# Tracked remote-control flail mower, 800 mm cut

## Who needs it
A rental firm hires machines to contractors who mow road banks, dams and orchards too steep to walk. Hirers are new to the machine, hit stumps and skip maintenance.

## Cutting
- Cut 800 mm wide, in grass, bramble and woody stems to 15 mm.
- Cutting height 30 to 170 mm, set from the handset.
- Blades changed in the field with ordinary hand tools.
- Two hours of mowing between stops for energy.

## Travel
- Climb, hold and restart on 35 degrees for short spells; climb 15 degrees without a time limit.
- At least 3 km/h on the level, with 2 kW of travel power.
- Pass over a 110 mm stump between the tracks.

## Size and mass
- At most 2.0 m long, 1.2 m wide and 0.9 m high, for trailers, gates and low branches.
- At most 450 kg.

## Hard use
- Tall growth pushes back on the front with up to 1,500 N.
- Any hand control takes a 200 N pull.
- A track may jam while driving.
- Rain, dust and wet grass, -10 to 40 °C.

## Control and safety
- Worked by radio from up to 100 m.
- If the radio fails or the stop switch is used, travel stops and holds on the slope, and the cutter loses its power.
- Thrown stones are kept from the operator and bystanders.

## Must fit
- Any traction battery is 48 V nominal, to suit the depot's chargers.

## Business
- 300 machines a year.
- Works cost at most €5,500, for a selling price near €9,500.

# The design

**1. What the bank asks**

I take 390 kg as the mass and 0.12 of the ground load as rolling drag. Restarting on 35 degrees then needs 3,830 N × (0.574 + 0.098) = 2,570 N of pull. At the 450 kg limit it needs 2,970 N. Standing across the slope, the machine stays up about the lower track's centre line while its centre of gravity is below 370 / tan 35° = 528 mm. So the engine's crankshaft lies at 342 mm and the batteries stand on the frame.

**2. Diesel for the flails, electricity for the tracks**

Two hours at a mean 6.5 kW is 13 kWh. In 12 V, 20 Ah lead batteries of 6 kg that makes 55 batteries and 330 kg, so battery-only loses. Hydrostatic travel would add a pump, two motors and hoses to the cost. I choose a bought 8.6 kW air-cooled diesel that drives the rotor by belt and also a 2 kW generator. Four lead batteries in series give 48 V and only buffer the drives. A fifth serves the starter, lift and controls. At full output the generator takes about 2.4 kW, which leaves the rotor 6.2 kW.

**3. A high sprocket, to keep the gearbox off the stumps**

- **Layout:** a sprocket at wheel height would put the 144 mm high reducer 24 mm above ground. At 281 mm it clears the frame, and the track becomes a triangle.
- **Gearing:** ten teeth at 60 mm pitch give a 95.5 mm radius. Each 1 kW motor gives 3.2 N m, and 9.5 at peak, through a 30:1 worm.
- **Torque per side:** 75 N m without limit at 78% efficiency, and 145 N m from rest at 51%. The 35 degree restart asks 123 N m, or 142 at 450 kg. Climbing 15 degrees asks 68, or 79 at 450 kg.
- **Holding:** 105 N m at the sprocket is 3.5 N m at the motor, even if the worm runs back freely. The spring-applied brake holds 8.
- **Jammed track:** 225 N m gives 124 MPa of shear in the C45 shaft, taken on the 21 mm left under the keyseat. The outer bearing sees 1.7 kN, 42 mm from the sprocket. With that bending the shaft sees about 230 MPa, and normalised C45 yields at 305.

**4. Track units that bolt to the frame**

Two 4.76 mm plates hold four wheels, a top roller and the sprocket. The front axle slides in open slots, pushed by screws, to tension the track. Each unit hangs on two 34.9 mm bosses welded through both rail walls. With the whole machine on one track, each boss carries 1,913 N × 92 mm, or 44 MPa. There is no suspension, which saves cost; the rubber track softens the ride.

**5. The head swings about its own drive shaft**

A pivot 50 mm away from the jackshaft could change the belt centres by 29 mm over the head's swing. So the right trunnion is hollow and carries the jackshaft, and lifting leaves the belts alone. Two belts come forward from the engine at 1:1, and two more reduce 100:132 to the rotor. A 14 mm bearing slide tightens the second pair. The guard over that pair covers the turning shaft ends, and its slots are 4 mm wide; through 9 mm a finger would reach the pulleys.

A 5 kN electro-hydraulic cylinder lifts the head. Its shortest lever, 90 mm, gives 450 N m against about 240 from the head's estimated 81 kg.

**6. A clutch the hirer works by hand**

A centrifugal clutch would start the flails whenever the engine revs to charge. A lever-pulled idler on the engine belts keeps the two apart, and a proximity switch lets the electric starter crank only with the clutch out. The engine's recoil starter bypasses that switch, so its rope is taken out before delivery, at the cost of starting by hand. A 200 N pull on the knob puts about 290 MPa in the lever rod's M10 thread root, so the rod is 42CrMo4, which yields at 900 MPa when quenched and tempered.

**7. Flails that give way**

Sixteen stations each carry three swinging blades. The rotor turns at 2,576 rpm, so tips at 154 mm radius run at 42 m/s. One station pulls about 2.8 kN, which is 27 MPa in the thread root of its M10 bolt, in double shear. The blades move forward at the bottom and throw forward, so 28 chains hang in front.

Two 25.4 × 3 mm tubes bend tall growth over. With the whole 1,500 N at the mid-span of one, it sees 1,500 × 859 / 4 = 322 N m, or 304 MPa, so they are S355. A 2 mm wall would see 404 MPa, past S355's 355.

**8. Weather and wiring**

- Drivers, converter and regulator are potted. The control board and receiver share an IP65 box.
- The drives are fed by 9 mm cables through a fuse and contactor. The stop switch drops the contactor and closes the fuel valve.
- Leads pass grommets in the board plate and guides on the rails. The aerial leaves the steel cabinet by a side vent.

**How 300 a year are made**

- **Frame, plates, hood, guards and cabinet:** sawn tube and laser-cut, folded sheet, MIG welded and powder coated. Casting patterns would not pay at this number. Folds need matching inside radii, and the frame's closed tubes need vent holes.
- **Wheel dishes:** 4,800 a year justify a simple drawing tool.
- **Shafts, hubs and trunnions:** turned from bar or thick tube; keyseats milled.
- **Pulleys:** turned from continuous-cast iron bar.
- **Blades and sprockets:** laser-cut 450 HB wear plate.
- **Bought:** engine, generator, gearmotors, cylinder, tracks, bearings, belts, the rubber flap and the electrics other than the control board.

**Order of assembly and service**

1. Weld and coat the frame, head, guards and shields.
2. Bolt on the rubber flap, inner track plates, gearmotors, sprocket shafts, wheels and outer plates; lay on the tracks.
3. Drop in the engine, then the generator.
4. Build the head. The rotor is balanced with its stubs on; they unscrew to let it in from below.
5. Hang the head on its trunnions; fit pulleys, rotor belts, guard, cylinder and clutch idler, then the engine and generator belts.
6. Fit batteries, board plate, panels, lid and shields.

In service, the rear door opens on the batteries, and each flail station comes apart at one M10 bolt. The lid comes off only after the shields, whose rear cross tube lies over its front slope.

**Check against the brief**

- **Cut 800 mm:** met, 801 over the blade tips, with the outer flail stations 375 mm from the middle. At 365 they would cut only 781.
- **Height 30 to 170 mm:** met, 20 to 200.
- **15 mm stems:** to be tested.
- **Blade change:** met, with spanners. Only the cylinder's lock valve holds the raised head, so the head is first let down 2 degrees from its upper stop, where the holes meet, and the M12 bolt in each head arm is taken off its sleeve and screwed on into an ear of the tower. The head's 240 N m puts 3.9 kN on the pair, 62 mm from the pivot. Across the 7 mm gap, one bolt alone would see about 290 MPa in its thread root, of the 640 that class 8.8 bears.
- **Two hours:** to be tested; 5.5 l gives about 16.5 kWh, or 2.5 h at 6.5 kW.
- **Slopes:** at 390 kg the motors' torque covers the 35 degree restart, 145 N m against 123. The 15 degree climb isn't shown: 75 against 68 rests on an estimated mass and drag. Both have to be measured, and if the climb then asks more than 75, as it would at 450 kg, it needs stronger motors. Grip, tipping, motor heat and the engine's oil supply at 35 degrees are to be tested.
- **3 km/h, 2 kW, 48 V:** met, with two 1 kW motors; 3.6 km/h at 48 V and 4.2 while charging at 56 V.
- **110 mm stump:** met with the head raised, 127 over the middle 530 mm; only the rubber flap hangs lower, and it bends.
- **Size:** met at 1.74 × 1.04 × 0.77 m, the largest over the head's travel.
- **450 kg:** estimated at 390; to be weighed.
- **1,500 N at the front:** the tubes hold, even with the whole push on one, at 304 of S355's 355 MPa. While they share it, the cylinder sees at most 4.3 kN. All on the upper tube, with the head raised, it puts 1,500 N × 451 mm / 137 mm = 4.9 kN into the 5 kN cylinder, before the head's weight takes some off. The tubes, the cylinder and the hood around its bracket are to be tested.
- **200 N on hand controls:** the clutch lever's rod holds, at 290 of 900 MPa; the rest of that lever, the throttle and the switches are to be tested.
- **Jammed track:** the shaft holds, at 230 of 305 MPa; the reducer's peak rating is to be confirmed.
- **Weather, radio range and stop functions:** to be tested.
- **Thrown stones:** to be tested. The hood's rear edge stands about 150 mm off the ground at the lowest cut. Chains there could swing into the blades or the tracks, each some 65 mm away, so a rubber flap 540 mm wide hangs from the frame's front beam, between the tracks. It ends 45 mm above the ground, too short to reach the blades when it is dragged forward. What passes under it, or escapes sideways ahead of the tracks, is to be tested too.
- **€5,500:** not costed. Welded sheet, lead batteries, stock gearboxes and the lack of suspension serve it; the rotor brake will add to it.

A weak spot still open: the 52 mm idler is small for its belts and will shorten their life. Before release it must grow, or that life must be worked out and put to the buyer. Another, which I count as a need missed: the rotor coasts for an estimated half minute, so it needs a brake that goes on as the clutch lets out. Its place, its torque and its stopping time have to be worked out.

To the buyer: the model that follows doesn't have the rotor brake yet, and the idler's size or life isn't settled; both hold up its release.

design.py (build123d, millimetres) builds the pieces and their assembly, and ends with product, the parts list, where each made piece names the folder of its shop programs. Its other words: bodies: what moves as one, the first standing still; joins: how the copies of a body hold; joints: a tree, each at 0 in the pose drawn; stops: copies that meet at the end of a range; loops: pins that close a linkage; couples: gears, screws, belts and cables; rolls: how it runs on the floor; springs: their two ends; cables: drawn only; order: each copy with the way it comes from, and how far; show: about six seconds of the product at work; along: threaded on before the wire is fixed; bends: pressed aside as the other moves; yearly: how many are made in a year; spec: the ratings, loads, sizes and flows of such a product; drives: what moves each axis; tools: tool points with their payload. Part 1 of 5:

FILE: design.py
"""Tracked radio-controlled flail mower, 800 mm cut. x runs forward from the rear axle, y to the left, z up from the ground."""

import math
from collections import defaultdict

from build123d import *


# Stock sheet and plate, and inside bend radii
T2, T3, T4, T5, T6, T8, T10, T16 = 1.9, 3.04, 3.42, 4.76, 6.35, 7.94, 9.53, 15.88
BEND_R = {T2: 2, T3: 3.5, T4: 3.5, T5: 5, T6: 6.5}
CLEAR = {3: 3.4, 4: 4.5, 6: 6.6, 8: 9, 10: 11, 12: 13.5, 16: 17}
PITCH = {3: 0.5, 4: 0.7, 6: 1, 8: 1.25, 10: 1.5, 12: 1.75, 16: 2}
VENT = 5
CLINCH_HOLE = 8.7
KEY_W, KEY_H, KEY_SHAFT, KEY_HUB = 8, 7, 4, 3.3  # DIN 6885 key and keyways for shafts of 22 to 30
KEY_SHORT, KEY_LONG = 32, 50
END_TAP, END_DRILL = 22, 28  # M10 in shaft ends
END_WASHER_D = 42
CIRCLIP_GROOVES = {12: (11.5, 1.1), 16: (15.2, 1.1)}  # DIN 471: diameter and width
B6004, B6201, B6205 = (20, 27, 42, 12), (12, 18.4, 32, 10), (25, 33.6, 52, 15)  # bore, inner ring, outside, width
SEAT_FIT, PLASTIC_SEAT_FIT = 0.015, 0.08  # by which a seat is smaller than its outer ring: N7 in steel
SEAT_ROOM, PLASTIC_SEAT_ROOM = 0.3, 0.5  # by which it is deeper, so that a pair of bearings is never pinched endwise
SLIDING_SEAT, END_FLOAT = -0.02, 0.25  # H7, for a shaft that grows as it warms

# Main frame
BEAM, BEAM_WALL, BEAM_R = 50.8, 3.175, 5
FRAME_LOW, FRAME_Y = 127, 278
FRAME_TOP, FRAME_Z, RAIL_Y = FRAME_LOW + BEAM, FRAME_LOW + BEAM / 2, FRAME_Y - BEAM / 2
FRAME_REAR, FRAME_FRONT = -98, 948
RAIL_L, BEARER_L, END_BEAM_L = FRAME_FRONT - FRAME_REAR - 2 * BEAM, 2 * (FRAME_Y - BEAM), 2 * (FRAME_Y - T3)
BOSS_D, BOSS_Z, BOSS_XS = 34.925, 149, (153, 676)
BOSS_HOLE, BOSS_Y, BOSS_TAP, BOSS_DRILL = 35, FRAME_Y - BEAM - 4, 26, 32  # the bosses pass through the rails and are welded to both walls
DOUBLER_D = 76
POST_X, POST_W, POST_TOP, POST_CAP_Y, FOOT_BOLT_Y = 837, 25.4, 254, (250, 362), 305
TOWER_Y, TOWER_FOOT_XS, TOWER_FOOT_YS, GUSSET_X, GUSSET = 268.5, (866, 899, 946), (160, 230, 288), 900, (100, 59)
STONE_FLAP_Y, STONE_FLAP_Z, STONE_FLAP_LOW, STONE_FLAP_T, STONE_BOLT_YS = 270, 147, 45, 4, (-240, -120, 0, 120, 240)  # dragged forward, it ends short of the blades

# Track units
TRACK_Y, TRACK_W, LINKS = 370, 150, 38
BAND, CORD, TREAD, HORN, CORE_H, CORE_L, WINDOW_W = 10, 3, 14, 26, 6, 24, 20  # the cords lie CORD beyond the inner face, and keep the 60 mm pitch
WHEEL_R, WHEEL_W, DISH_H, DISH_R = 72, 96, 22, 6.5
AXLE_Z = WHEEL_R + BAND + TREAD
WHEEL_XS = (0, 289, 561, 837)
HUB_D, HUB_SPIGOT, HUB_BORE = 57.15, 52, 38.1
ROLLER, ROLLER_R, ROLLER_W, ROLLER_WAIST = (315, 248), 78, 80, (40, 52)  # the waist's radius and width clear the guide horns
PLATE_GAP = 116
PLATE_IN, PLATE_OUT = TRACK_Y - PLATE_GAP / 2 - T5, TRACK_Y + PLATE_GAP / 2 + T5
AXLE_D, AXLE_L, AXLE_THREAD, AXLE_HOLE = 25.4, 210, 43, 16.5
SPACER_L, SPACER_BORE, DISH_BORE = (PLATE_GAP - WHEEL_W) / 2, B6004[0] + 0.2, HUB_SPIGOT + 0.3
PLATE_LOW, PLATE_REAR, PLATE_FRONT, PLATE_APEX, PLATE_APEX_R = 55, (-14, 148), (872, 143), (133, 359), 55
PLATE_FLANGE, PLATE_FLANGE_X, PLATE_BEND, SLOT_X = 25, 330, 7, 787
PLATE_WINDOWS = ((BOSS_XS[0], 141, 42, 52), (BOSS_XS[1], 141, 42, 52), (352, 164, 106, 50))
EYE_D, EYE_L, TENSION_ROD, TENSION_LUG_X = 38.1, 20, 140, 733
SPROCKET, TEETH, SPROCKET_R, SPROCKET_TIP = (157, 281), 10, 95.5, 99
SPROCKET_BORE, SPROCKET_PCD, SPROCKET_FLANGE, SPROCKET_HUB_Y, HUB_FLANGE_T = 44, 69, 88, 336, 12
HUB_FACE = TRACK_Y - T10 / 2 - SPROCKET_HUB_Y
UCF205 = dict(side=95, hub_d=68, bolts=70, hole=12, flange=14, hub=27, mid=16, bore=25, seat=52, long=34.1, short=14.3, ring=17, rim=33.7, grub=(6, 5))
UCF207 = dict(side=117, hub_d=90, bolts=92, hole=14, flange=16, hub=34, mid=19, bore=35, seat=72, long=42.9, short=17.5, ring=20, rim=46.1, grub=(8, 6))
SPROCKET_HUB_END = PLATE_OUT - T5 - (UCF205["mid"] - UCF205["short"] + UCF205["long"])
# NMRV 063 worm reducer with a 110 frame brushless motor
REDUCER_Y, REDUCER_FACE, REDUCER_SLEEVE, REDUCER_PCD, WORM_X, MOTOR_Z, MOTOR_BOLTS, REDUCER_RATIO = 194, 53, 56, 95, -63, 95, 92, 30
DRIVE_TUBE_D, DRIVE_TUBE_WALL, DRIVE_TUBE_L = 60.325, 4.76, PLATE_IN - REDUCER_Y - REDUCER_FACE - T8
SHAFT_D, SHAFT_COLLAR = 25, 31.75
DRIVE_SHAFT_Y = (REDUCER_Y - REDUCER_SLEEVE + 1, PLATE_OUT - T5 - 2)
DRIVE_KEYS = ((REDUCER_Y + 10, KEY_LONG), (SPROCKET_HUB_Y + 28, KEY_LONG))

# Engine, generator and belts (section BX)
ENGINE_FOOT, ENGINE_BOLT_X, ENGINE_SLIDE, BEARER_X, BED_YS, BED_W, PTO_Y = 16, 122, 6, 72, (-95, 45), 50, -160
CRANK_H = 155
CRANK = (471, FRAME_TOP + T10 + CRANK_H)
PIVOT = (922, 307)
BELT_DATUM, BELT_H, BELT_TOP, BELT_ANGLE, GROOVE_DEPTH, GROOVE_PITCH, PULLEY_W, PULLEY_BOSS = 14, 11, 4.2, 34, 15, 19, 44, 12  # ISO 4183: 34 degrees on pulleys to 190
BELT_W = BELT_DATUM + 2 * BELT_TOP * math.tan(math.radians(BELT_ANGLE / 2))
COG_PITCH, COG_W, COG_DEPTH = 10, 4, 4.5
PULLEY_PD, ROTOR_PULLEY_PD, GENERATOR_PD = 100, 132, 90
PULLEY_BOSS_D, PULLEY_NOSE_D, PULLEY_NOSE = 42, 31, 1.5  # the keyway runs out through the nose
TOWER_R, TRUNNION_D, TRUNNION_FLANGE, TRUNNION_FLANGE_T, TRUNNION_PCD, TRUNNION_BORE = 55, 62, 100, 12, 82, 44.45
TRUNNION_Y, TRUNNION_END, STUB_TRUNNION_END = TOWER_Y - TRUNNION_FLANGE_T, 460, 311
SHIM = (63, 80, 2)
BELT_Y, OUTER_BELT_Y = TRUNNION_Y - PULLEY_BOSS - PULLEY_W / 2, TRUNNION_END + PULLEY_BOSS + PULLEY_W / 2
GENERATOR_BELT_Y, ENGINE_PULLEY_Y = 188, 175.5
ENGINE_PULLEY_W = BELT_Y + PULLEY_W / 2 - ENGINE_PULLEY_Y
JACK_Y = (BELT_Y - PULLEY_W / 2 + 1, OUTER_BELT_Y + PULLEY_W / 2 - 1)
LIFT_BASE = (755, 354)
GENERATOR, GENERATOR_R, GENERATOR_L, GENERATOR_BOLTS, GENERATOR_SLIDE = (761, 250), 62, 115, 84, 8
GENERATOR_SADDLE = (44, 25)  # half the width and the depth of the plate's legs on the bearer

# Belt clutch and its hand lever, both let out
IDLER, IDLER_R, IDLER_W, IDLER_PIVOT, IDLER_EYE_R = (649, 264), 26, 40, (555, 250), 66
IDLER_SWING, IDLER_REACH = 34, 49  # into new belts, and into belts that have grown by 15
IDLER_BORE, IDLER_BAR, IDLER_COLLAR, IDLER_SPIGOT, IDLER_BOSS = 25, 17.462, 5, 12, (25.4, 16, 20)
IDLER_ARM_Y = BELT_Y + IDLER_W / 2 + IDLER_COLLAR
CLUTCH_BRACKET_Y, IDLER_BUSH_L = IDLER_ARM_Y + T6 + 4.2, IDLER_BOSS[2] + T6 + 0.4
CLUTCH_WIRE, SEAT_Z, SEAT_W = (620, -280), 336, 30
SPRING_WIRE, SPRING_D, SPRING_COILS, SPRING_FREE, SPRING_L = 3, 28, 14, 136, 86  # 3.8 N/mm: 190 N as fitted, 270 on new belts
PLUNGER_BAR, PLUNGER_TRAVEL, PLUNGER_HEAD, PLUNGER_TAIL, PLUNGER_SOCKET, PLUNGER_FLOOR, PLUNGER_BORE = 28.575, 24, 8, 21, 9, 26, 6
TAIL_R, EYE_R, HOOK_HOLE = 45, 9, 6  # the idler arm's tail
RETURN_WIRE, RETURN_D, RETURN_COILS, RETURN_FREE, RETURN_L, HOOK_IN = 1.6, 13, 40, 88, 114, 1  # over the hooks; 1.1 N/mm: 30 N as fitted
INTERLOCK, INTERLOCK_Y, INTERLOCK_GAP, INTERLOCK_L = (30, -124), 232, 2, 50  # by radius and angle from the idler's pivot
KEEPERS, RUN_KEEPER, KEEPER_L, KEEPER_THREAD, KEEPER_IN = ((62, 75), (62, 255)), (720, 385), 100, 22, 12  # two by radius and angle from the crankshaft
LEVER, LEVER_TILT, LEVER_SWING, LEVER_R, LEVER_DISC, LEVER_ARM, LEVER_ROD, LEVER_KNOB = (-20, 550), 12, 170, 37, 33.5, 78, 11.112, 138
LEVER_PIN, LEVER_STOP, LEVER_BOLTS, LEVER_BASE_X, LEVER_SOCKET = (34, 66), (25, 200), ((15, 572.5), (15, 527.5)), 30, 30  # pins by radius and angle
FRICTION_D, FRICTION_T, LEVER_WIRE, LEVER_HOLE, LEVER_NOTCHES = 40, 4, 28, 8.3, range(110, 261, 10)
PIN_D, PIN_HOLE, STOP_PIN_L, WIRE_GROOVE = 7.938, 8.1, 16, (5.5, 2.5)
BELL_BAR, BELL_L, BELL_R, BELL_ANGLE, BELL_THROAT, BELL_SOCKET = 12.7, 16, 10, 55, 3, (6.5, 6.5)  # the wire guide behind the cable stop
THROTTLE, THROTTLE_BOLT = (82, 529), 21

# Flail head, in its own frame: u forward and v up from the pivot with the hood's top level
HEAD_TILT, HEAD_RISE, HEAD_DROP = 30, 2, 32
HEAD_Y = 418
HEAD_OUT = HEAD_Y + T6
HOOD = ((86, -153), (86, 18), (150, 18), (206, 74), (373, 74), (477, -46), (506, -46))
HOOD_HEM, BACKING, BACKING_W = 18, (72, 100), 260  # the backing plate reaches back and forward from the knee under the lift bracket
ROTOR, ROTOR_SLIDE, JACK_LUG_U = (285, -123), (-4, 10), 210.5  # its bearings slide along u to tighten the belts
SKID, SKID_R, SKID_W, SKID_ANGLES = (291, -104), 192, 30, (-153, -30)
HEAD_ARM_R, BUSH_D, BUSH_BORE, BUSH_L, BUSH_FLANGE_D, BUSH_FLANGE_T = 50, 70, TRUNNION_D + 0.3, 16, 80, 4.5
HEAD_ARM_Y = TOWER_Y + T16 + SHIM[2] + 0.5 + BUSH_FLANGE_T
LOCK_R, LOCK_EAR, LOCK_BOLT, LOCK_SLEEVE = 62, 15, 45, 19.05  # a bolt in each head arm, screwed on into the tower's ear without its sleeve, locks the raised head
PACKED_Y = HEAD_OUT + 2  # flap and push bar stand on washers, which take up the weldment's scatter in width
UPRIGHT_BOLTS, FLAP_BOLT, SPARE_HOLES, DROP_HOLE = ((315, 48), (361, 41)), (523, -82), ((267, 50), (441, -46), (419, -24), (168, 2)), (284, -231)
LIFT_EYE, LIFT_PIN, LIFT_EYE_W, LIFT_BOLT_Y, LIFT_PLATE_W = (178, 150), 16, 30, 46, 128
LIFT_FORK = LIFT_EYE_W / 2 + 1 + T8
LIFT_GRIP, LIFT_PIN_HEAD = 2 * LIFT_FORK + 4.5, 25.4  # over fork and washer, with end play for the welded fork's scatter
LIFT_BOLTS = (((183, 51), 135), ((240, 74), 90))  # place on the hood, and the way that it faces
FLAP_U, FLAP_LIP, FLAP_Y = (490, 572), -78, PACKED_Y
CHAINS, CHAIN_STEP, CHAIN_V, CHAIN_D, CHAIN_P, CHAIN_W = 28, 29.7, -65, 5, 28, 20
BAR_LOW, BAR_TILT, BAR_GAP, BAR_D, BAR_WALL, BAR_Y, BAR_LEG, BAR_BEND, BAR_SHEET_Y = (494, 67), -11, 142, 25.4, 3, 489, 168, 51, 436
GUARD_END, GUARD_R, GUARD_Y, GUARD_TAB = (291, -123), (60, 83), 535, (233, 95)
CHEVRONS, CHEVRON_X, CHEVRON_STEP = 3, 171, 32
ROTOR_D, ROTOR_WALL, ROTOR_TUBE_Y, ROTOR_END, PLUG_SPIGOT, PLUG_BORE, WELD_BEVEL = 63.5, 4.76, 351, 406, 20, 30, 4
STUB_FLANGE, STUB_FLANGE_T, STUB_SPIGOT, STUB_PCD, STUB_SCREWS, STUB_TAP, STUB_DRILL = 62, 10, 10, 50, 6, 14, 18
DOWEL_D, DOWEL_L, DOWEL_DEPTH = 6, 16, 8
ROTOR_SHAFT, ROTOR_PULLEY_BORE, STUB_END = UCF207["bore"], 30, 471
STATIONS, STATION_END, STATION_FIRST, STATION_TURN = 16, 375, -50, 45
FLAIL_R, FLAIL_BUSH_L, LUG_R, BUSH_BAR, BUSH_HOLE = 62, 16, 16, 15.875, 10.2
LUG_GAP = FLAIL_BUSH_L + 0.4  # the bush slides in between the welded and painted lugs, and its bolt draws them onto it
BLADE_W, BLADE_L, BLADE_SHANK, BLADE_LEG, BLADE_SPLAY, BLADE_BEND, BLADE_HOLE, BLADE_FOLD = 35, 92, 51, 45, 24, 12, 16.5, 126
BEVEL, BEVEL_LAND, BEVEL_L = 30, 0.6, 42

# Shields
SHIELD_Y, SHIELD_TUBE, SHIELD_WALL, SHIELD_R, CROSS_TUBE = 356, 25.4, 1.6, 2.5, 31.75
SHIELD_LOW = POST_TOP + T10 + T5
SHIELD = ((844, SHIELD_LOW), (844, 632), (680, 720), (387, 723), (187, 630), (132, 471))
SHIELD_IN = SHIELD_Y - T2 - SHIELD_TUBE
SHIELD_HOLE, SHIELD_SLOTS, SHIELD_SLOT = (350, 600, 62), (554, 566, 137, 36.5), (93, 11)

# Cabinet
CAB_Y, CAB_REAR_Y, CAB_REAR, CAB_TOP = 260, 228, -206, 633
CAB_KNEE, CAB_EAVE, CAB_BROW, CAB_FRONT, CAB_NOTCH, LID_LIP = -100, 590, 168, (287, 422), (14, 366), 569
LID = ((CAB_FRONT[0], CAB_NOTCH[1]), CAB_FRONT, (CAB_BROW, CAB_TOP), (CAB_KNEE, CAB_TOP), (CAB_REAR - T2, CAB_EAVE), (CAB_REAR - T2, LID_LIP))
PORTAL_Y, PORTAL_W, FLAT_W = CAB_Y - T2 - T6, 32, 31.75
SIDE_BOLTS, EXTRA_SIDE_BOLT = ((-85, 614), (156, 614), (-85, 235), (267, 382)), (40, 614)
SIDE_SLOTS, SIDE_SLOT = (55, 508, 124, 42), (91, 8.5)
LID_BOLT_XS, LID_BOLT_Y, LIP_BOLT = (-70, 150), 225, (174, 578)
CROSS_TUBES = ((828, 612), (207, CAB_TOP - CROSS_TUBE / 2))
FLOOR_Y, FLOOR_FRONT, FLOOR_BOLT_X, FLOOR_BOLT_YS = 225, 14, -187, (-150, 0, 150)
DOOR_Y, DOOR_Z, DOOR_LAP, DOOR_BOLT_Y, DOOR_BOLT_ZS = (-216, 198), (191, 567), 19, -206, (275, 485)
DOOR_SLOTS, DOOR_SLOT = (-9, 368, 204, 36.6), (116, 9)
HINGE_ZS, HINGE_L, HINGE_R, HINGE_LEAF, HINGE_T = (259, 501), 56, 4.5, 22, 2
HINGE = (CAB_REAR - T2 - HINGE_R, DOOR_Y[1] + 1)
RATING_PLATE, RATING_T, RIVET_HOLE, RIVET_INSET = (-8, 424, 102, 76), 0.76, 3.2, 5
RIVET_GRIP = RATING_T + T2
BATTERY, BATTERIES, BATTERY_X, STRAP_X, STRAP_BOLT_Y = (181, 77, 167), 5, -76, -122, 212  # 12 V 20 Ah
STRAP_W, STRAP_CHANNEL, BATTERY_STOP = 30, (40, 16), 20
TERMINAL_X, TERMINAL_Y, TERMINAL_H = 14 - BATTERY[0] / 2, 24, 6
FLOOR_TOP, PAD_T, PAD_GAP = FRAME_TOP + T3, 3, 2
GUIDE_XS, GUIDE_Y, GUIDE_Z = (310, 600), 240, FRAME_TOP + 24  # cable guides on the rails
# Board plate and what it carries, across to the right and up from its middle
PANEL_X, PANEL_Z, PANEL_SIZE, PANEL_BOLT = -82, 487, (480, 236), (110, 101)
GROMMET_X, GROMMET_YS, GROMMET_HOLE, GROMMET_BORE = 112, (-12, 24, 60), 25, 19
GROMMETS = [(side * GROMMET_X, y) for side in (-1, 1) for y in GROMMET_YS]
BOX, BOX_LID, BOX_WALL, BOX_EAR, BOX_SCREW = (160, 120, 46), 10, 3, (65, 68), (72, 52)  # the sealed case of the control board and the receiver
GLAND_Z, GLAND_L = 34, 12
GLANDS = {"minus": (-1, -36), "relays": (-1, 6), "aerial": (-1, 24), "left driver": (-1, 42), "plus": (1, -36), "fuel valve": (1, -12), "contactor": (1, 6), "right driver": (1, 24)}
BOARD, BOARD_SIZE, BOARD_HOLES, BOARD_T, BOARD_Z = (9, 0), (120, 84), (110, 74), 1.6, 10
# name: places, body (length, width, height), distance of its two screws along the width, face of the plate
UNITS = {
    "Motor driver": (((-182, 0), (182, 0)), (100, 130, 45), 146, -1),
    "Regulator": (((0, 0),), (130, 80, 42), 96, -1),
    "Contactor": (((190, 48),), (60, 56, 60), 72, 1),
    "Fuse holder": (((146, -70),), (56, 48, 50), 62, 1),
    "Starter fuse holder": (((-178, -70),), (56, 48, 50), 62, 1),
    "Relay block": (((-178, 2),), (64, 36, 40), 52, 1),
    "Converter": (((-178, 72),), (60, 40, 30), 56, 1),
    "Battery sensor": (((-GROMMET_X, -62),), (34, 34, 16), 48, 1),
}
FUSES, FUSE_STEP = {"Fuse holder": 3, "Starter fuse holder": 4}, 14
UNIT_EAR, DRIVER_STUD, RECEIVER = 3.8, (40, 18), (47, 26, 15)
PLUGS = {"supply": (-44, -33), "fuel valve": (-20, -33), "relays": (12, -33), "contactor": (38, -33), "receiver": (0, 33), "left driver": (-36, 33), "right driver": (36, 33)}  # on the board
# Controls on the lid's slope, across to the right
SWITCH_X, SWITCH_PLATE, SWITCH_BOLTS, KEY_X, KEY_HOLE, DISPLAY_X, DISPLAY_CUT, METER_X, METER_CUT, METER_BOLTS = 37, 64, 48, 132, 22.5, -69, (62, 34), -156, (32, 24), 44
HANDSET = (-2, -16)


# ---------------------------------------------------------------- Sketch helpers

UP = (Align.CENTER, Align.CENTER, Align.MIN)
DOWN = (Align.CENTER, Align.CENTER, Align.MAX)


def polar(r, angle, centre=(0, 0)):
    return centre[0] + r * math.cos(math.radians(angle)), centre[1] + r * math.sin(math.radians(angle))


def heading(p, q):
    return math.degrees(math.atan2(q[1] - p[1], q[0] - p[0]))


def turns(points):
    """How far a line through the points turns to the left at each inner one."""
    return [(heading(b, c) - heading(a, b) + 180) % 360 - 180 for a, b, c in zip(points, points[1:], points[2:])]


def beside(points, gap):
    """The same line, moved gap to its left."""
    ways = [heading(p, q) for p, q in zip(points, points[1:])]
    inner = [polar(gap / math.cos(math.radians(turn / 2)), way + turn / 2 + 90, p) for p, way, turn in zip(points[1:], ways, turns(points))]
    return [polar(gap, ways[0] + 90, points[0]), *inner, polar(gap, ways[-1] + 90, points[-1])]


def outline(*corners):
    """A face through corners (x, y) or (x, y, radius)."""
    with BuildSketch() as sketch:
        Polygon(*[c[:2] for c in corners], align=None)
        for x, y, radius in [c for c in corners if len(c) == 3]:
            fillet(sketch.vertices().sort_by_distance((x, y, 0))[0], radius)
    return sketch.sketch


def folded(points, t, r=None):
    """The section of a bent sheet, whose metal lies to the left of the points."""
    r, other, bends = r or BEND_R[t], beside(points, t), turns(points)
    near = [(*p, r + t * (turn > 0)) for p, turn in zip(points[1:], bends)]
    far = [(*p, r + t * (turn < 0)) for p, turn in zip(other[1:], bends)]
    return outline(points[0], *near, points[-1], other[-1], *far[::-1], other[0])


def half_section(*corners):
    """A turned piece's section from corners (radius, z)."""
    return Plane.XZ * outline(*corners)


def runs(circles):
    """The straight runs of a band that goes anticlockwise round circles (x, y, r); one with r < 0 bears on its back."""
    found = []
    for (*a, ra), (*b, rb) in zip(circles, circles[1:] + circles[:1]):
        out = heading(a, b) - math.degrees(math.acos((ra - rb) / math.dist(a, b)))
        found.append((polar(ra, out, a), polar(rb, out, b)))
    return found


def loop(circles, grown=0):
    straights = runs([(x, y, r + grown) for x, y, r in circles])
    with BuildLine() as line:
        for (p, q), (following, _) in zip(straights, straights[1:] + straights[:1]):
            Line(p, q)
            TangentArc(q, following, tangent=Vector(q) - Vector(p))
    return line.wire()


def wrapped(circles, grown=0):
    return Face(loop(circles, grown))


def box_section(w, h, wall, r):
    with BuildSketch() as sketch:
        RectangleRounded(w, h, r)
        RectangleRounded(w - 2 * wall, h - 2 * wall, r - wall, mode=Mode.SUBTRACT)
    return sketch.sketch


def keyway(bore):
    """A hub's keyway, toward +x."""
    return outline((0, -KEY_W / 2), (bore / 2 + KEY_HUB, -KEY_W / 2), (bore / 2 + KEY_HUB, KEY_W / 2), (0, KEY_W / 2))


def keyseat(d, z, length):
    """A shaft's keyseat on its floor, toward +x."""
    with BuildSketch(Plane.YZ.offset(d / 2 - KEY_SHAFT)) as sketch:
        with Locations((0, z)):
            SlotOverall(length, KEY_W, rotation=90)
    return sketch.sketch


def end_hole(z, way, d=10, tap=END_TAP, drill=END_DRILL):
    """The corners of a tapped hole in a shaft's end at z, from the axis outward; way leads into the shaft."""
    core = (d - PITCH[d]) / 2
    return [(0, z + way * (drill + core * math.tan(math.radians(20)))), (core, z + way * drill), (core, z + way * tap), (d / 2, z + way * tap), (d / 2, z)]


def square(side, centre=(0, 0), turn=45):
    return [polar(side / math.sqrt(2), turn + 90 * k, centre) for k in range(4)]


def slot_grid(grid, rows):
    x, y, across, up = grid
    return [(x + side * across / 2, y + (row - (rows - 1) / 2) * up) for side in (-1, 1) for row in range(rows)]


TRACK_WHEELS = [(WHEEL_XS[0], AXLE_Z, WHEEL_R), (WHEEL_XS[-1], AXLE_Z, WHEEL_R), (*SPROCKET, SPROCKET_R - CORD)]
# With the clutch let out, the keepers hold the engine belts' runs straight, and their slack stands 8 off behind the engine's pulley
ENGINE_BELT = [(CRANK[0] - 7.5, CRANK[1], PULLEY_PD / 2 + 0.5), (*IDLER, -IDLER_R - BELT_TOP), (*PIVOT, PULLEY_PD / 2)]
GENERATOR_BELT = [(*CRANK, PULLEY_PD / 2), (*GENERATOR, GENERATOR_PD / 2)]
ROTOR_BELT = [(0, 0, PULLEY_PD / 2), (*ROTOR, ROTOR_PULLEY_PD / 2)]
ROTOR_TRAVEL, SLOT_MIDDLE = ROTOR_SLIDE[1] - ROTOR_SLIDE[0], (ROTOR[0] + sum(ROTOR_SLIDE) / 2, ROTOR[1])
GUARD_REACH, GUARD_ANGLE = math.hypot(*GUARD_END), heading((0, 0), GUARD_END)
GUARD = [(0, 0, GUARD_R[0]), (GUARD_REACH, 0, GUARD_R[1])]
GUARD_BOLTS = [polar(math.hypot(*GUARD_TAB), GUARD_ANGLE + side * heading((0, 0), GUARD_TAB)) for side in (1, -1)]
LIFT_UP, LIFT_TOP, LIFT_DOWN = [polar(math.hypot(*LIFT_EYE), heading((0, 0), LIFT_EYE) + HEAD_TILT - drop, PIVOT) for drop in (-HEAD_RISE, 0, HEAD_DROP)]
LIFT_L = math.dist(LIFT_BASE, LIFT_TOP)
LIFT_IN, LIFT_OUT = math.ceil(LIFT_L - math.dist(LIFT_BASE, LIFT_UP)), math.ceil(math.dist(LIFT_BASE, LIFT_DOWN) - LIFT_L + 0.5)
IDLER_EYE, IDLER_TAIL = polar(IDLER_EYE_R, -IDLER_REACH / 2, IDLER_PIVOT), polar(TAIL_R, -90 - IDLER_REACH / 2, IDLER_PIVOT)
SPRING_TAB, INTERLOCK_AT = (IDLER_TAIL[0] - RETURN_L - 2 * HOOK_IN, IDLER_TAIL[1]), polar(*INTERLOCK, IDLER_PIVOT)
STATION_YS = [STATION_END * (2 * k / (STATIONS - 1) - 1) for k in range(STATIONS)]
STATION_ANGLES = [STATION_FIRST + STATION_TURN * (k // 2) + 180 * (k % 2) for k in range(STATIONS)]
STUB_HOLES = [polar(STUB_PCD / 2, 360 * k / STUB_SCREWS) for k in range(STUB_SCREWS)]
DOWEL = polar(STUB_PCD / 2, 180 / STUB_SCREWS)
CHAIN_YS = [(k - (CHAINS - 1) / 2) * CHAIN_STEP for k in range(CHAINS)]
PLATE_RIVETS = [(i * (RATING_PLATE[2] / 2 - RIVET_INSET), j * (RATING_PLATE[3] / 2 - RIVET_INSET)) for i in (-1, 1) for j in (-1, 1)]
STRIP_ANGLE = heading(LID[4], LID[3])
STRIP = Pos((LID[3][0] + LID[4][0]) / 2, 0, (CAB_TOP + CAB_EAVE) / 2) * Rot(0, -STRIP_ANGLE, 0) * Rot(0, 0, -90)


def track_links(lead=0.4):
    """Where each steel core lies on the track's inner face, lead pitches on: x along the track, y across it, z outward."""
    path, found = loop(TRACK_WHEELS, CORD), []
    for k in range(LINKS):
        share = (k + lead) / LINKS
        way = path.tangent_at(share)
        found.append(Plane(path.position_at(share), x_dir=way, z_dir=(way.Y, -way.X, 0)).offset(-CORD).location)
    return found


# ---------------------------------------------------------------- Main frame


def box_tube(length, w=BEAM, h=BEAM, wall=BEAM_WALL, r=BEAM_R):
    """A tube along x, with a vent in its underside for welding and coating."""
    with BuildPart() as tube:
        extrude(Plane.YZ * box_section(w, h, wall, r), length / 2, both=True)
        Cylinder(VENT / 2, h, align=DOWN, mode=Mode.SUBTRACT)
    return tube.part


RAIL_X = (FRAME_REAR + FRAME_FRONT) / 2
RAIL_HOLES = [(x - RAIL_X, BOSS_Z - FRAME_Z) for x in BOSS_XS]


def make_rail():
    with BuildPart() as rail:
        add(box_tube(RAIL_L))
        with BuildSketch(Plane.XZ):
            with Locations(*RAIL_HOLES):
                Circle(BOSS_HOLE / 2)
        extrude(amount=BEAM, both=True, mode=Mode.SUBTRACT)
    return rail.part


def make_end_beam():
    return box_tube(END_BEAM_L)


def make_bearer():
    return box_tube(BEARER_L)


def make_post():
    return box_tube(POST_TOP - FRAME_TOP, h=POST_W)


def make_beam_cap():
    with BuildPart() as cap:
        with BuildSketch():
            RectangleRounded(BEAM - 2, BEAM - 2, BEAM_R)
        extrude(amount=T3)
    return cap.part


def make_frame_boss():
    r, length = BOSS_D / 2, PLATE_IN - T8 - BOSS_Y
    with BuildPart() as boss:
        revolve(half_section((0, 0), (r - 0.5, 0), (r, 0.5), (r, length - 0.5), (r - 0.5, length), *end_hole(length, -1, 16, BOSS_TAP, BOSS_DRILL)[::-1]), Axis.Z)
    return boss.part


def make_post_cap():
    with BuildPart() as cap:
        with BuildSketch():
            with Locations((0, sum(POST_CAP_Y) / 2 - FOOT_BOLT_Y)):
                RectangleRounded(BEAM, POST_CAP_Y[1] - POST_CAP_Y[0], 4)
            Circle(8 / 2, mode=Mode.SUBTRACT)
        extrude(amount=T10)
    return cap.part


def stone_flap_layer(low, high, t, hole):
    """A layer of the stone flap on the front beam; its bolts lie along y = 0."""
    with BuildPart() as layer:
        with BuildSketch():
            add(outline((-STONE_FLAP_Y, low), (STONE_FLAP_Y, low), (STONE_FLAP_Y, high), (-STONE_FLAP_Y, high)))
            with Locations(*[(y, 0) for y in STONE_BOLT_YS]):
                Circle(hole / 2, mode=Mode.SUBTRACT)
        extrude(amount=t)
    return layer.part


def make_flap_bar():
    return stone_flap_layer(-12.5, 12.5, T6, 6)


def make_stone_flap():
    return stone_flap_layer(STONE_FLAP_LOW - STONE_FLAP_Z, 20, STONE_FLAP_T, CLEAR[6])


def make_flap_strip():
    return stone_flap_layer(-20, 20, T3, CLEAR[6])


def make_engine_bed():
    """The engine slides in the slots to take up its belts' wear."""
    with BuildPart() as bed:
        with BuildSketch():
            RectangleRounded(2 * ENGINE_BOLT_X + BED_W, BED_W, 5)
            with GridLocations(2 * ENGINE_BOLT_X, 0, 2, 1):
                SlotOverall(CLEAR[10] + 2 * ENGINE_SLIDE, CLEAR[10], mode=Mode.SUBTRACT)
        extrude(amount=T10)
    return bed.part


def make_tower():
    low = FRAME_TOP + T8 - PIVOT[1]
    with BuildPart() as tower:
        with BuildSketch():
            add(outline((-TOWER_R, low), (4, low), (4, -80, 20), polar(TOWER_R, -45), (0, 0), (-TOWER_R, 0)))
            Circle(TOWER_R)
            add(outline((0, -LOCK_EAR), (LOCK_R, -LOCK_EAR), (LOCK_R, LOCK_EAR), (0, LOCK_EAR)))
            with Locations((LOCK_R, 0)):
                Circle(LOCK_EAR)
                Circle(CLEAR[12] / 2, mode=Mode.SUBTRACT)
            Circle(TRUNNION_D / 2, mode=Mode.SUBTRACT)
            with PolarLocations(TRUNNION_PCD / 2, 4, 45):
                Circle(8 / 2, mode=Mode.SUBTRACT)
        extrude(amount=T16)
    return tower.part


def make_tower_foot():
    """Lies over the corner of rail and front beam, and leads the tower's load into their side walls."""
    (rear, beam, front), (inner, rail, outer) = TOWER_FOOT_XS, TOWER_FOOT_YS
    with BuildPart() as foot:
        with BuildSketch():
            add(outline((rear, rail, 4), (beam, rail, 4), (beam, inner, 4), (front, inner, 4), (front, outer, 4), (rear, outer, 4)))
        extrude(amount=T8)
    return foot.part


def make_tower_gusset():
    base, height = GUSSET
    with BuildPart() as gusset:
        with BuildSketch():
            add(outline((0, 0), (base, 0), (base, 8), (10, height), (0, height)))
        extrude(amount=T10)
    return gusset.part


def make_lift_lug():
    """Straddles the front bearer and holds the lift cylinder's foot."""
    top, half = FRAME_TOP - LIFT_BASE[1], BEAM / 2 + 0.2
    with BuildPart() as lug:
        with BuildSketch():
            add(outline((-22, 0), (-44, top, 30), (-44, top - 40, 3), (-half, top - 40), (-half, top), (half, top), (half, top - 40), (44, top - 40, 3), (44, top, 30), (22, 0)))
            Circle(22)
            Circle(LIFT_PIN / 2 + 0.15, mode=Mode.SUBTRACT)
        extrude(amount=T8)
    return lug.part


def make_generator_plate():
    """Straddles the front bearer, welded on three sides. The generator drops into the fork and slides in the slots to tighten its belt."""
    foot, low, top = LIFT_BASE[0] - GENERATOR[0], FRAME_TOP - GENERATOR[1], GENERATOR_BOLTS / 2 + 15
    (wide, deep), half = GENERATOR_SADDLE, BEAM / 2 + 0.2
    with BuildPart() as plate:
        with BuildSketch():
            add(outline(
                (foot - wide, low - deep, 3), (foot - half, low - deep), (foot - half, low), (foot + half, low), (foot + half, low - deep), (foot + wide, low - deep, 3),
                (64, -top, 10), (64, top, 10), (20, top, 3), (20, -14, 12), (-20, -14, 12), (-20, top, 3), (-64, top, 10), (-64, -top, 10)))
            with Locations(*square(GENERATOR_BOLTS)):
                SlotOverall(CLEAR[8] + 2 * GENERATOR_SLIDE, CLEAR[8], mode=Mode.SUBTRACT)
        extrude(amount=T8)
    return plate.part


def make_cable_guide():
    low, r = FRAME_TOP - GUIDE_Z, GROMMET_HOLE / 2 + 6.5
    with BuildPart() as guide:
        with BuildSketch():
            add(outline((-8, low), (r, low), (r, r, r - 1), (-r, r, r - 1), (-r, 11 + low, 8)))
            Circle(GROMMET_HOLE / 2, mode=Mode.SUBTRACT)
        extrude(amount=T5)
    return guide.part


# ---------------------------------------------------------------- Track units


def track_plate(outer, way):
    """A side plate of a track unit, with its lower and upper edge folded toward z if way is 1, and away from it if -1."""
    fold, slope = PLATE_BEND + T5, heading(PLATE_APEX, PLATE_FRONT)
    edge = lambda x, inward=0: (x, PLATE_FRONT[1] + (x - PLATE_FRONT[0]) * math.tan(math.radians(slope)) - inward / math.cos(math.radians(slope)))
    start, end = edge(PLATE_FLANGE_X), PLATE_FRONT
    start_in, end_in = polar(fold, slope - 90, start), polar(fold, slope - 90, end)
    relief = polar(4, slope - 90, start_in)
    web = outline(
        (PLATE_REAR[0], PLATE_LOW + fold), (PLATE_FRONT[0], PLATE_LOW + fold), (PLATE_FRONT[0], end_in[1] - 6), end_in, start_in, (*relief, 2),
        (*polar(-6, slope, relief), 2), polar(-6, slope, start), (*PLATE_APEX, PLATE_APEX_R), (*PLATE_REAR, 20))
    lip = folded([(-fold - 1, 0), (0, 0), (0, PLATE_FLANGE)], T5, PLATE_BEND)
    face = 0 if way > 0 else T5
    with BuildPart() as plate:
        extrude(web, T5, dir=(0, 0, 1))
        for p, q in (((PLATE_REAR[0], PLATE_LOW), (PLATE_FRONT[0], PLATE_LOW)), (end, start)):
            out = Vector(*polar(1, heading(p, q) - 90))
            section = Plane((*p, face), x_dir=out, z_dir=out.cross(Vector(0, 0, way)))
            extrude(section * lip, math.dist(p, q), dir=Vector(q) - Vector(p))
        with BuildSketch():
            with Locations(*[(x, AXLE_Z) for x in WHEEL_XS[:-1]], ROLLER):
                Circle(AXLE_HOLE / 2)
            with Locations((SLOT_X + 60, AXLE_Z)):
                SlotOverall(120, AXLE_HOLE)
            if outer:
                for x, z, w, h in PLATE_WINDOWS:
                    with Locations((x, z)):
                        RectangleRounded(w, h, 2.5)
                with Locations(*square(UCF205["bolts"], SPROCKET, 0)):
                    Circle(CLEAR[10] / 2)
            else:
                with Locations(*[(x, BOSS_Z) for x in BOSS_XS]):
                    Circle(CLEAR[16] / 2)
                with Locations(SPROCKET):
                    Circle(22)
                    with PolarLocations(REDUCER_PCD / 2, 4, 0):  # for the socket on the reducer's bolts
                        Circle(11)
        extrude(amount=T5, mode=Mode.SUBTRACT)
    return plate.part


def make_right_outer_plate():
    return track_plate(True, 1)


def make_left_outer_plate():
    return track_plate(True, -1)


def make_right_inner_plate():
    return track_plate(False, -1)


def make_left_inner_plate():
    return track_plate(False, 1)


def make_doubler():  # spreads a frame boss's load over the inner plate
    with BuildPart() as doubler:
        with BuildSketch():
            Circle(DOUBLER_D / 2)
            Circle(CLEAR[16] / 2, mode=Mode.SUBTRACT)
        extrude(amount=T8)
    return doubler.part


def make_drive_tube():
    with BuildPart() as tube:
        with BuildSketch():
            Circle(DRIVE_TUBE_D / 2)
            Circle(DRIVE_TUBE_D / 2 - DRIVE_TUBE_WALL, mode=Mode.SUBTRACT)
        extrude(amount=DRIVE_TUBE_L)
    return tube.part


def make_reducer_flange():  # NMRV 063 output face: M8 on a 95 circle
    with BuildPart() as flange:
        with BuildSketch():
            Circle(REDUCER_PCD / 2 + 14)
            Circle(22, mode=Mode.SUBTRACT)
            with PolarLocations(REDUCER_PCD / 2, 4, 0):
                Circle(CLEAR[8] / 2, mode=Mode.SUBTRACT)
        extrude(amount=T8)
    return flange.part


def make_tension_lug():
    with BuildPart() as lug:
        with BuildSketch():
            add(outline((-14, 0), (14, 0), (14, EYE_L + 2, 6), (-14, EYE_L + 2, 6)))
            with Locations((0, EYE_L / 2)):
                Circle(10.5 / 2, mode=Mode.SUBTRACT)
        extrude(amount=T8)
    return lug.part


def make_tension_eye():
    with BuildPart() as eye:
        Cylinder(EYE_D / 2, EYE_L, align=UP)
        Hole(AXLE_HOLE / 2)
        chamfer(eye.edges().filter_by(GeomType.CIRCLE), 0.5)
        with BuildSketch(Plane.YZ):
            with Locations((0, EYE_L / 2)):
                Circle(10 / 2)
        extrude(amount=-EYE_D, mode=Mode.SUBTRACT)
    return eye.part


def make_wheel_dish():
    with BuildPart() as dish:
        revolve(Plane.XZ * folded([(DISH_BORE / 2, 0), (WHEEL_R, 0), (WHEEL_R, DISH_H)], T3, DISH_R), Axis.Z)
    return dish.part


def bearing_bore(bearing, length, bore, fit=SEAT_FIT, play=SEAT_ROOM):
    """The corners of a bore with a bearing seat at each end, from +z to -z."""
    seat, deep, end = (bearing[2] - fit) / 2, length / 2 - bearing[3] - play, length / 2
    upper = [(seat + 0.6, end), (seat, end - 0.6), (seat, deep), (bore / 2, deep)]
    return upper + [(r, -z) for r, z in upper[::-1]]


def make_wheel_hub():
    end, shoulder, spigot = WHEEL_W / 2, WHEEL_W / 2 - DISH_H, HUB_SPIGOT / 2
    upper = [(HUB_D / 2, shoulder), (spigot, shoulder), (spigot, end - 0.6), (spigot - 0.6, end)]
    with BuildPart() as hub:
        revolve(half_section(*[(r, -z) for r, z in upper[::-1]], *upper, *bearing_bore(B6004, WHEEL_W, HUB_BORE)), Axis.Z)
    return hub.part


def make_top_roller():  # its two treads carry the band on either side of the guide horns
    end, tread, (waist, width) = WHEEL_W / 2, ROLLER_W / 2, ROLLER_WAIST
    upper = [(waist, width / 2), (ROLLER_R, width / 2), (ROLLER_R, tread - 2), (ROLLER_R - 2, tread), (32, tread), (32, end - 1), (31, end)]
    with BuildPart() as roller:
        revolve(half_section(*[(r, -z) for r, z in upper[::-1]], *upper, *bearing_bore(B6004, WHEEL_W, HUB_BORE, PLASTIC_SEAT_FIT, PLASTIC_SEAT_ROOM)), Axis.Z)
    return roller.part


def make_axle():
    end, seat, shoulder, journal = AXLE_L / 2, PLATE_GAP / 2 - 0.5, WHEEL_W / 2 - B6004[3], B6004[0] / 2 - 0.005
    upper = [(AXLE_D / 2, shoulder), (journal, shoulder), (journal, seat - 0.6), (journal - 0.6, seat), (8, seat), (8, end - 1.5), (6.5, end), (0, end)]
    with BuildPart() as axle:
        revolve(half_section(*[(r, -z) for r, z in upper[::-1]], *upper), Axis.Z)
    return axle.part


def sleeve(d, bore, length, edge=0.3):
    with BuildPart() as ring:
        Cylinder(d / 2, length, align=UP)
        Hole(bore / 2)
        chamfer(ring.edges().filter_by(GeomType.CIRCLE), edge)
    return ring.part


def make_axle_spacer():
    return sleeve(AXLE_D, SPACER_BORE, SPACER_L)


def make_end_washer():
    with BuildPart() as washer:
        with BuildSketch():
            Circle(END_WASHER_D / 2)
            Circle(10.5 / 2, mode=Mode.SUBTRACT)
        extrude(amount=T5)
    return washer.part


def make_sprocket():
    root = SPROCKET_R - CORD - CORE_H
    with BuildPart() as sprocket:
        with BuildSketch() as sketch:
            Circle(root)
            with PolarLocations(0, TEETH):
                add(outline((root - 6, -16), (SPROCKET_TIP - 0.5, -8, 3), (SPROCKET_TIP - 0.5, 8, 3), (root - 6, 16)))
            fillet([v for v in sketch.vertices() if abs(math.hypot(v.X, v.Y) - root) < 0.01], 2)
            Circle(SPROCKET_BORE / 2 + 0.15, mode=Mode.SUBTRACT)
            with PolarLocations(SPROCKET_PCD / 2, 4, 45):
                Circle(CLEAR[8] / 2, mode=Mode.SUBTRACT)
            with PolarLocations(62, TEETH // 2, 180 / TEETH):  # they let the mud out
                Circle(14, mode=Mode.SUBTRACT)
        extrude(amount=T10)
    return sprocket.part


def make_sprocket_hub():
    face, end, r, bore = HUB_FACE, SPROCKET_HUB_END - SPROCKET_HUB_Y, SPROCKET_BORE / 2, SHAFT_D / 2
    with BuildPart() as hub:
        revolve(half_section(
            (bore + 0.5, 0), (r - 0.5, 0), (r, 0.5), (r, face - HUB_FLANGE_T), (SPROCKET_FLANGE / 2, face - HUB_FLANGE_T), (SPROCKET_FLANGE / 2, face), (r, face), (r, end - 1), (r - 1, end),
            (bore + 0.5, end), (bore, end - 0.5), (bore, 0.5)), Axis.Z)
        extrude(keyway(SHAFT_D), end, dir=(0, 0, 1), mode=Mode.SUBTRACT)
        with PolarLocations(SPROCKET_PCD / 2, 4, 45):
            Hole(8 / 2)
    return hub.part


def make_sprocket_shaft():
    start, end = DRIVE_SHAFT_Y
    r, collar, inner, outer, length = SHAFT_D / 2 - 0.01, SHAFT_COLLAR / 2, REDUCER_Y + REDUCER_SLEEVE - start, SPROCKET_HUB_Y - start, end - start
    with BuildPart() as shaft:
        revolve(half_section(*end_hole(0, 1), (r - 1, 0), (r, 1), (r, inner), (collar, inner), (collar, outer), (r, outer), (r, length - 1), (r - 1, length), (0, length)), Axis.Z)
        for y, key in DRIVE_KEYS:
            extrude(keyseat(SHAFT_D, y - start, key), KEY_H, mode=Mode.SUBTRACT)
    return shaft.part


# ---------------------------------------------------------------- Pivot, belt train and clutch


def trunnion(end, bore):
    length, r = end - TRUNNION_Y, TRUNNION_D / 2 - 0.03
    with BuildPart() as pin:
        revolve(half_section(
            (TRUNNION_FLANGE / 2 - 0.5, 0), (TRUNNION_FLANGE / 2, 0.5), (TRUNNION_FLANGE / 2, TRUNNION_FLANGE_T), (r, TRUNNION_FLANGE_T), (r, length - 1), (r - 1, length),
            *[(radius, z + length / 2) for radius, z in bore(length)]), Axis.Z)
        with PolarLocations(TRUNNION_PCD / 2, 4, 45):
            Hole(CLEAR[8] / 2)
    return pin.part


def make_jackshaft_trunnion():
    return trunnion(TRUNNION_END, lambda length: bearing_bore(B6205, length, TRUNNION_BORE, SLIDING_SEAT, END_FLOAT))


def make_stub_trunnion():
    return trunnion(STUB_TRUNNION_END, lambda length: [(TRUNNION_BORE / 2, length / 2), (TRUNNION_BORE / 2, -length / 2)])


def make_pivot_bush():
    bore, r, length = BUSH_BORE / 2, BUSH_D / 2 + 0.045, BUSH_FLANGE_T + BUSH_L
    with BuildPart() as bush:
        revolve(half_section(
            (bore + 0.8, 0), (BUSH_FLANGE_D / 2, 0), (BUSH_FLANGE_D / 2, BUSH_FLANGE_T), (r, BUSH_FLANGE_T), (r, length - 0.8), (r - 0.8, length), (bore, length), (bore, 0.8)), Axis.Z)
    return bush.part


def make_jackshaft():
    start, end = JACK_Y
    r, seat, face, length = SHAFT_D / 2 - 0.01, SHAFT_D / 2 + 0.005, TRUNNION_Y - start, end - start  # g6 for the pulleys, k5 for the bearings
    half = [*end_hole(0, 1), (r - 1, 0), (r, 1), (r, face - 1), (seat, face), (seat, face + B6205[3]), (SHAFT_COLLAR / 2, face + B6205[3])]
    with BuildPart() as shaft:
        revolve(half_section(*half, *[(radius, length - z) for radius, z in half[::-1]]), Axis.Z)
        for y in (BELT_Y, OUTER_BELT_Y):
            extrude(keyseat(SHAFT_D, y - start, KEY_SHORT), KEY_H, mode=Mode.SUBTRACT)
    return shaft.part

def pulley(pitch_d, width, grooves, bore, boss=0):
    """Section B grooves to ISO 4183; the rim starts at z = 0, and the nose of a boss before it bears on the bearing's inner ring."""
    rim, floor = pitch_d / 2 + BELT_TOP, BELT_W / 2 - GROOVE_DEPTH * math.tan(math.radians(BELT_ANGLE / 2))
    vees = [corner for z in grooves for corner in ((rim, z - BELT_W / 2), (rim - GROOVE_DEPTH, z - floor), (rim - GROOVE_DEPTH, z + floor), (rim, z + BELT_W / 2))]
    tip, hub, shoulder = PULLEY_NOSE_D / 2, PULLEY_BOSS_D / 2, PULLEY_NOSE - boss
    nose = [(tip, -boss), (tip, shoulder), (hub - 0.5, shoulder), (hub, shoulder + 0.5), (hub, 0)] if boss else []
    with BuildPart() as wheel:
        revolve(half_section(
            (bore / 2 + 0.5, -boss), *nose, (rim - 0.5, 0), (rim, 0.5), *vees, (rim, width - 0.5), (rim - 0.5, width), (bore / 2 + 0.5, width), (bore / 2, width - 0.5), (bore / 2, 0.5 - boss)), Axis.Z)
        extrude(Pos(0, 0, -boss) * keyway(bore), width + boss, dir=(0, 0, 1), mode=Mode.SUBTRACT)
    return wheel.part


TWO_GROOVES = [PULLEY_W / 2 + side * GROOVE_PITCH / 2 for side in (-1, 1)]
ENGINE_GROOVES = [GENERATOR_BELT_Y - ENGINE_PULLEY_Y] + [ENGINE_PULLEY_W - z for z in TWO_GROOVES[::-1]]


def make_engine_pulley():
    return pulley(PULLEY_PD, ENGINE_PULLEY_W, ENGINE_GROOVES, SHAFT_D)


def make_jackshaft_pulley():
    return pulley(PULLEY_PD, PULLEY_W, TWO_GROOVES, SHAFT_D, PULLEY_BOSS)


def make_rotor_pulley():
    return pulley(ROTOR_PULLEY_PD, PULLEY_W, TWO_GROOVES, ROTOR_PULLEY_BORE)


def make_clutch_bracket():
    """Carries the idler arm, and reaches round its swing to hold the spring's seat and the keeper of the belts' upper run."""
    x, z = IDLER_PIVOT
    low, seat, reach, (post, keeper) = FRAME_TOP - z, SEAT_Z - z, CLUTCH_WIRE[0] - SEAT_W / 2 - 3 - x, (RUN_KEEPER[0] - x, RUN_KEEPER[1] - z)
    with BuildPart() as bracket:
        with BuildSketch():
            add(outline(
                (-22, low), (198, low), (post + 15, keeper + 15, 12), (post - 15, keeper + 15, 12), (post - 15, seat + 28, 10), (reach, seat + 20, 3), (reach, seat - 4, 3),
                (148, seat - 4, 15), (148, low + 20, 10), (28, low + 20, 8), (16, 0), (-16, 0)))
            Circle(16)
            Circle(10.5 / 2, mode=Mode.SUBTRACT)
            with Locations((post, keeper)):
                Circle(8 / 2, mode=Mode.SUBTRACT)
        extrude(amount=T6)
    return bracket.part


def rail_tab(height, r, hole):
    """Stands on the rail, with its hole at the origin."""
    with BuildPart() as tab:
        with BuildSketch():
            Rectangle(2 * r, height, align=(Align.CENTER, Align.MAX))
            Circle(r)
            Circle(hole / 2, mode=Mode.SUBTRACT)
        extrude(amount=T5)
    return tab.part


def make_spring_tab():
    return rail_tab(SPRING_TAB[1] - FRAME_TOP, EYE_R, HOOK_HOLE)


def make_switch_tab():
    return rail_tab(INTERLOCK_AT[1] - FRAME_TOP, 13, 12.5)


def make_spring_seat():
    reach, half = -CLUTCH_WIRE[1] - CLUTCH_BRACKET_Y - T6, SEAT_W / 2
    with BuildPart() as seat:
        with BuildSketch():
            add(outline((-half, -half, 8), (half, -half, 8), (half, reach), (-half, reach)))
            Circle(10.5 / 2, mode=Mode.SUBTRACT)
        extrude(amount=T6)
    return seat.part


def make_cable_plunger():
    """The ferrule of the clutch cable's sheath stands in its socket. z = 0 is the spring's seat, on which the shoulder stops."""
    head, guide, top, socket, bore = PLUNGER_BAR / 2, SPRING_D / 2 - SPRING_WIRE - 0.75, SPRING_L + PLUNGER_HEAD, PLUNGER_SOCKET / 2, PLUNGER_BORE / 2
    with BuildPart() as plunger:
        revolve(half_section(
            (bore, -PLUNGER_TAIL), (4, -PLUNGER_TAIL), (5, 1 - PLUNGER_TAIL), (5, PLUNGER_TRAVEL), (guide, PLUNGER_TRAVEL), (guide, SPRING_L), (head, SPRING_L), (head, top - 1), (head - 1, top),
            (socket, top), (socket, PLUNGER_FLOOR), (bore, PLUNGER_FLOOR - (socket - bore) * math.tan(math.radians(20)))), Axis.Z)
    return plunger.part


def make_clutch_spring():
    return ring(SPRING_D - 2 * SPRING_WIRE, SPRING_D, SPRING_L)


def make_return_spring():  # hooked into the spring tab and the idler arm's tail
    return ring(RETURN_D - 2 * RETURN_WIRE, RETURN_D, RETURN_L)


def make_cable_stop():
    with BuildPart() as stop:
        with BuildSketch():
            add(outline((-9, -LEVER_WIRE), (9, -LEVER_WIRE), (9, 9, 4), (-9, 9, 4)))
            Circle(6 / 2, mode=Mode.SUBTRACT)
        extrude(amount=T6)
    return stop.part


BELL_START, BELL_MOUTH = BELL_L - BELL_R * math.sin(math.radians(BELL_ANGLE)), BELL_THROAT / 2 + BELL_R * (1 - math.cos(math.radians(BELL_ANGLE)))


def make_wire_guide():
    """The adjuster's tip stands in its socket, and the wire bends over its bell as the lever goes back."""
    r, throat, socket, depth = BELL_BAR / 2, BELL_THROAT / 2, BELL_SOCKET[0] / 2, BELL_SOCKET[1]
    start, mouth = (throat, BELL_START), (BELL_MOUTH, BELL_L)
    with BuildPart() as guide:
        with BuildSketch(Plane.XZ):
            with BuildLine():
                Polyline(mouth, (r, BELL_L), (r, 0), (socket, 0), (socket, depth), (throat, depth + (socket - throat) * math.tan(math.radians(20))), start)
                RadiusArc(start, mouth, BELL_R)
            make_face()
        revolve(axis=Axis.Z)
    return guide.part


IDLER_WIRE_AT, LEVER_WIRE_AT = -CLUTCH_WIRE[1] - IDLER_ARM_Y, LEVER_WIRE - FRICTION_T


def cable_pin(at):
    """The wire's loop lies in the groove, whose middle is at z = at."""
    r, groove, half, end = PIN_D / 2, WIRE_GROOVE[0] / 2, WIRE_GROOVE[1] / 2, at + 4
    with BuildPart() as pin:
        revolve(half_section((0, 0), (r, 0), (r, at - half), (groove, at - half), (groove, at + half), (r, at + half), (r, end - 0.8), (r - 0.8, end), (0, end)), Axis.Z)
    return pin.part


def make_idler_cable_pin():
    return cable_pin(IDLER_WIRE_AT)


def make_lever_cable_pin():
    return cable_pin(LEVER_WIRE_AT)


def make_idler_arm():
    roller, eye, tail = [(x - IDLER_PIVOT[0], z - IDLER_PIVOT[1]) for x, z in (IDLER, IDLER_EYE, IDLER_TAIL)]
    with BuildPart() as arm:
        with BuildSketch():
            add(wrapped([(0, 0, 18), (*tail, EYE_R), (*eye, 11), (*roller, 15)]))
            Circle(BUSH_BAR / 2 + 0.2, mode=Mode.SUBTRACT)
            for spot, d in ((roller, IDLER_SPIGOT + 0.2), (eye, PIN_HOLE), (tail, HOOK_HOLE)):
                with Locations(spot):
                    Circle(d / 2, mode=Mode.SUBTRACT)
        extrude(amount=T6)
    return arm.part


def make_idler_boss():
    return sleeve(*IDLER_BOSS)


def make_idler_bush():
    return sleeve(BUSH_BAR, BUSH_HOLE, IDLER_BUSH_L)


def make_idler_roller():
    end = IDLER_W / 2
    with BuildPart() as roller:
        revolve(half_section((IDLER_R - 1, -end), (IDLER_R, 1 - end), (IDLER_R, end - 1), (IDLER_R - 1, end), *bearing_bore(B6201, IDLER_W, IDLER_BORE)), Axis.Z)
    return roller.part


def make_idler_pin():
    """Its spigot is plug welded into the arm."""
    r, (groove, width), far = B6201[0] / 2 - 0.005, CIRCLIP_GROOVES[B6201[0]], -IDLER_COLLAR - IDLER_W
    with BuildPart() as pin:
        revolve(half_section(
            (0, far - 3), (r - 0.5, far - 3), (r, far - 2.5), (r, far - width), (groove / 2, far - width), (groove / 2, far), (r, far), (r, -IDLER_COLLAR),
            (IDLER_BAR / 2, -IDLER_COLLAR), (IDLER_BAR / 2, 0), (IDLER_SPIGOT / 2, 0), (IDLER_SPIGOT / 2, T6 - 2.5), (IDLER_SPIGOT / 2 - 2, T6 - 0.5), (0, T6 - 0.5)), Axis.Z)
    return pin.part


def make_lever_base():
    """The lever's stop pin runs in the curved slot."""
    front, spare = LEVER_BASE_X - LEVER[0], math.degrees(0.3 / LEVER_STOP[0])
    with BuildPart() as base:
        with BuildSketch():
            add(outline((0, -LEVER_R), (front, -LEVER_R, 3), (front, LEVER_R + 6, 3), (10, LEVER_R + 6), (0, LEVER_R)))
            Circle(LEVER_R)
            with Locations(*[polar(LEVER_R + 1, angle) for angle in LEVER_NOTCHES]):
                Circle(2, mode=Mode.SUBTRACT)
            Circle(LEVER_HOLE / 2, mode=Mode.SUBTRACT)
            with Locations(*[(x - LEVER[0], z - LEVER[1]) for x, z in LEVER_BOLTS]):
                Circle(CLEAR[6] / 2, mode=Mode.SUBTRACT)
            with BuildLine(mode=Mode.PRIVATE) as slot:
                CenterArc((0, 0), LEVER_STOP[0], LEVER_STOP[1] + spare, LEVER_SWING - 2 * spare)
            SlotArc(slot.wire(), PIN_D + 0.6, mode=Mode.SUBTRACT)
        extrude(amount=T8)
    return base.part


def make_clutch_lever():
    """Its arm points along y. Pulled right back, the cable's pin stands past its dead centre."""
    cable, stop = [polar(r, angle - LEVER_TILT) for r, angle in (LEVER_PIN, LEVER_STOP)]
    with BuildPart() as lever:
        with BuildSketch():
            Circle(LEVER_DISC)
            add(outline((-11, 0), (11, 0), (9, LEVER_ARM, 3), (-9, LEVER_ARM, 3)))
            with Locations(cable):
                Circle(PIN_D)
            Circle(LEVER_HOLE / 2, mode=Mode.SUBTRACT)
            with Locations(cable, stop):
                Circle(PIN_HOLE / 2, mode=Mode.SUBTRACT)
        extrude(amount=T5)
    return lever.part


def make_stop_pin():
    with BuildPart() as pin:
        Cylinder(PIN_D / 2, STOP_PIN_L, align=UP)
    return pin.part


def make_lever_socket():
    with BuildPart() as socket:
        Cylinder(BUSH_BAR / 2, LEVER_SOCKET, align=UP)
        chamfer(socket.edges().filter_by(GeomType.CIRCLE), 0.5)
        Hole(10 / 2)
    return socket.part


ROD_THREAD, KNOB_THREAD = 22, 12
LEVER_ROD_START = LEVER_ARM - 15


def make_lever_rod():
    r, shoulder = LEVER_ROD / 2, LEVER_KNOB - LEVER_ROD_START - 3
    end = shoulder + 3 + KNOB_THREAD
    with BuildPart() as rod:
        revolve(half_section((0, 0), (4, 0), (5, 1), (5, ROD_THREAD + 2), (r, ROD_THREAD + 2), (r, shoulder), (4, shoulder), (4, end - 1), (3, end), (0, end)), Axis.Z)
    return rod.part


# ---------------------------------------------------------------- Flail head


def lift_bolt_holes():
    """The holes for the lift bracket's bolts, on the hood's outer face."""
    with BuildSketch() as pair:
        with GridLocations(2 * LIFT_BOLT_Y, 0, 2, 1):
            Circle(CLEAR[10] / 2)
    return [Plane((*spot, 0), x_dir=(0, 0, 1), z_dir=(*polar(1, way), 0)) * pair.sketch for spot, way in LIFT_BOLTS]
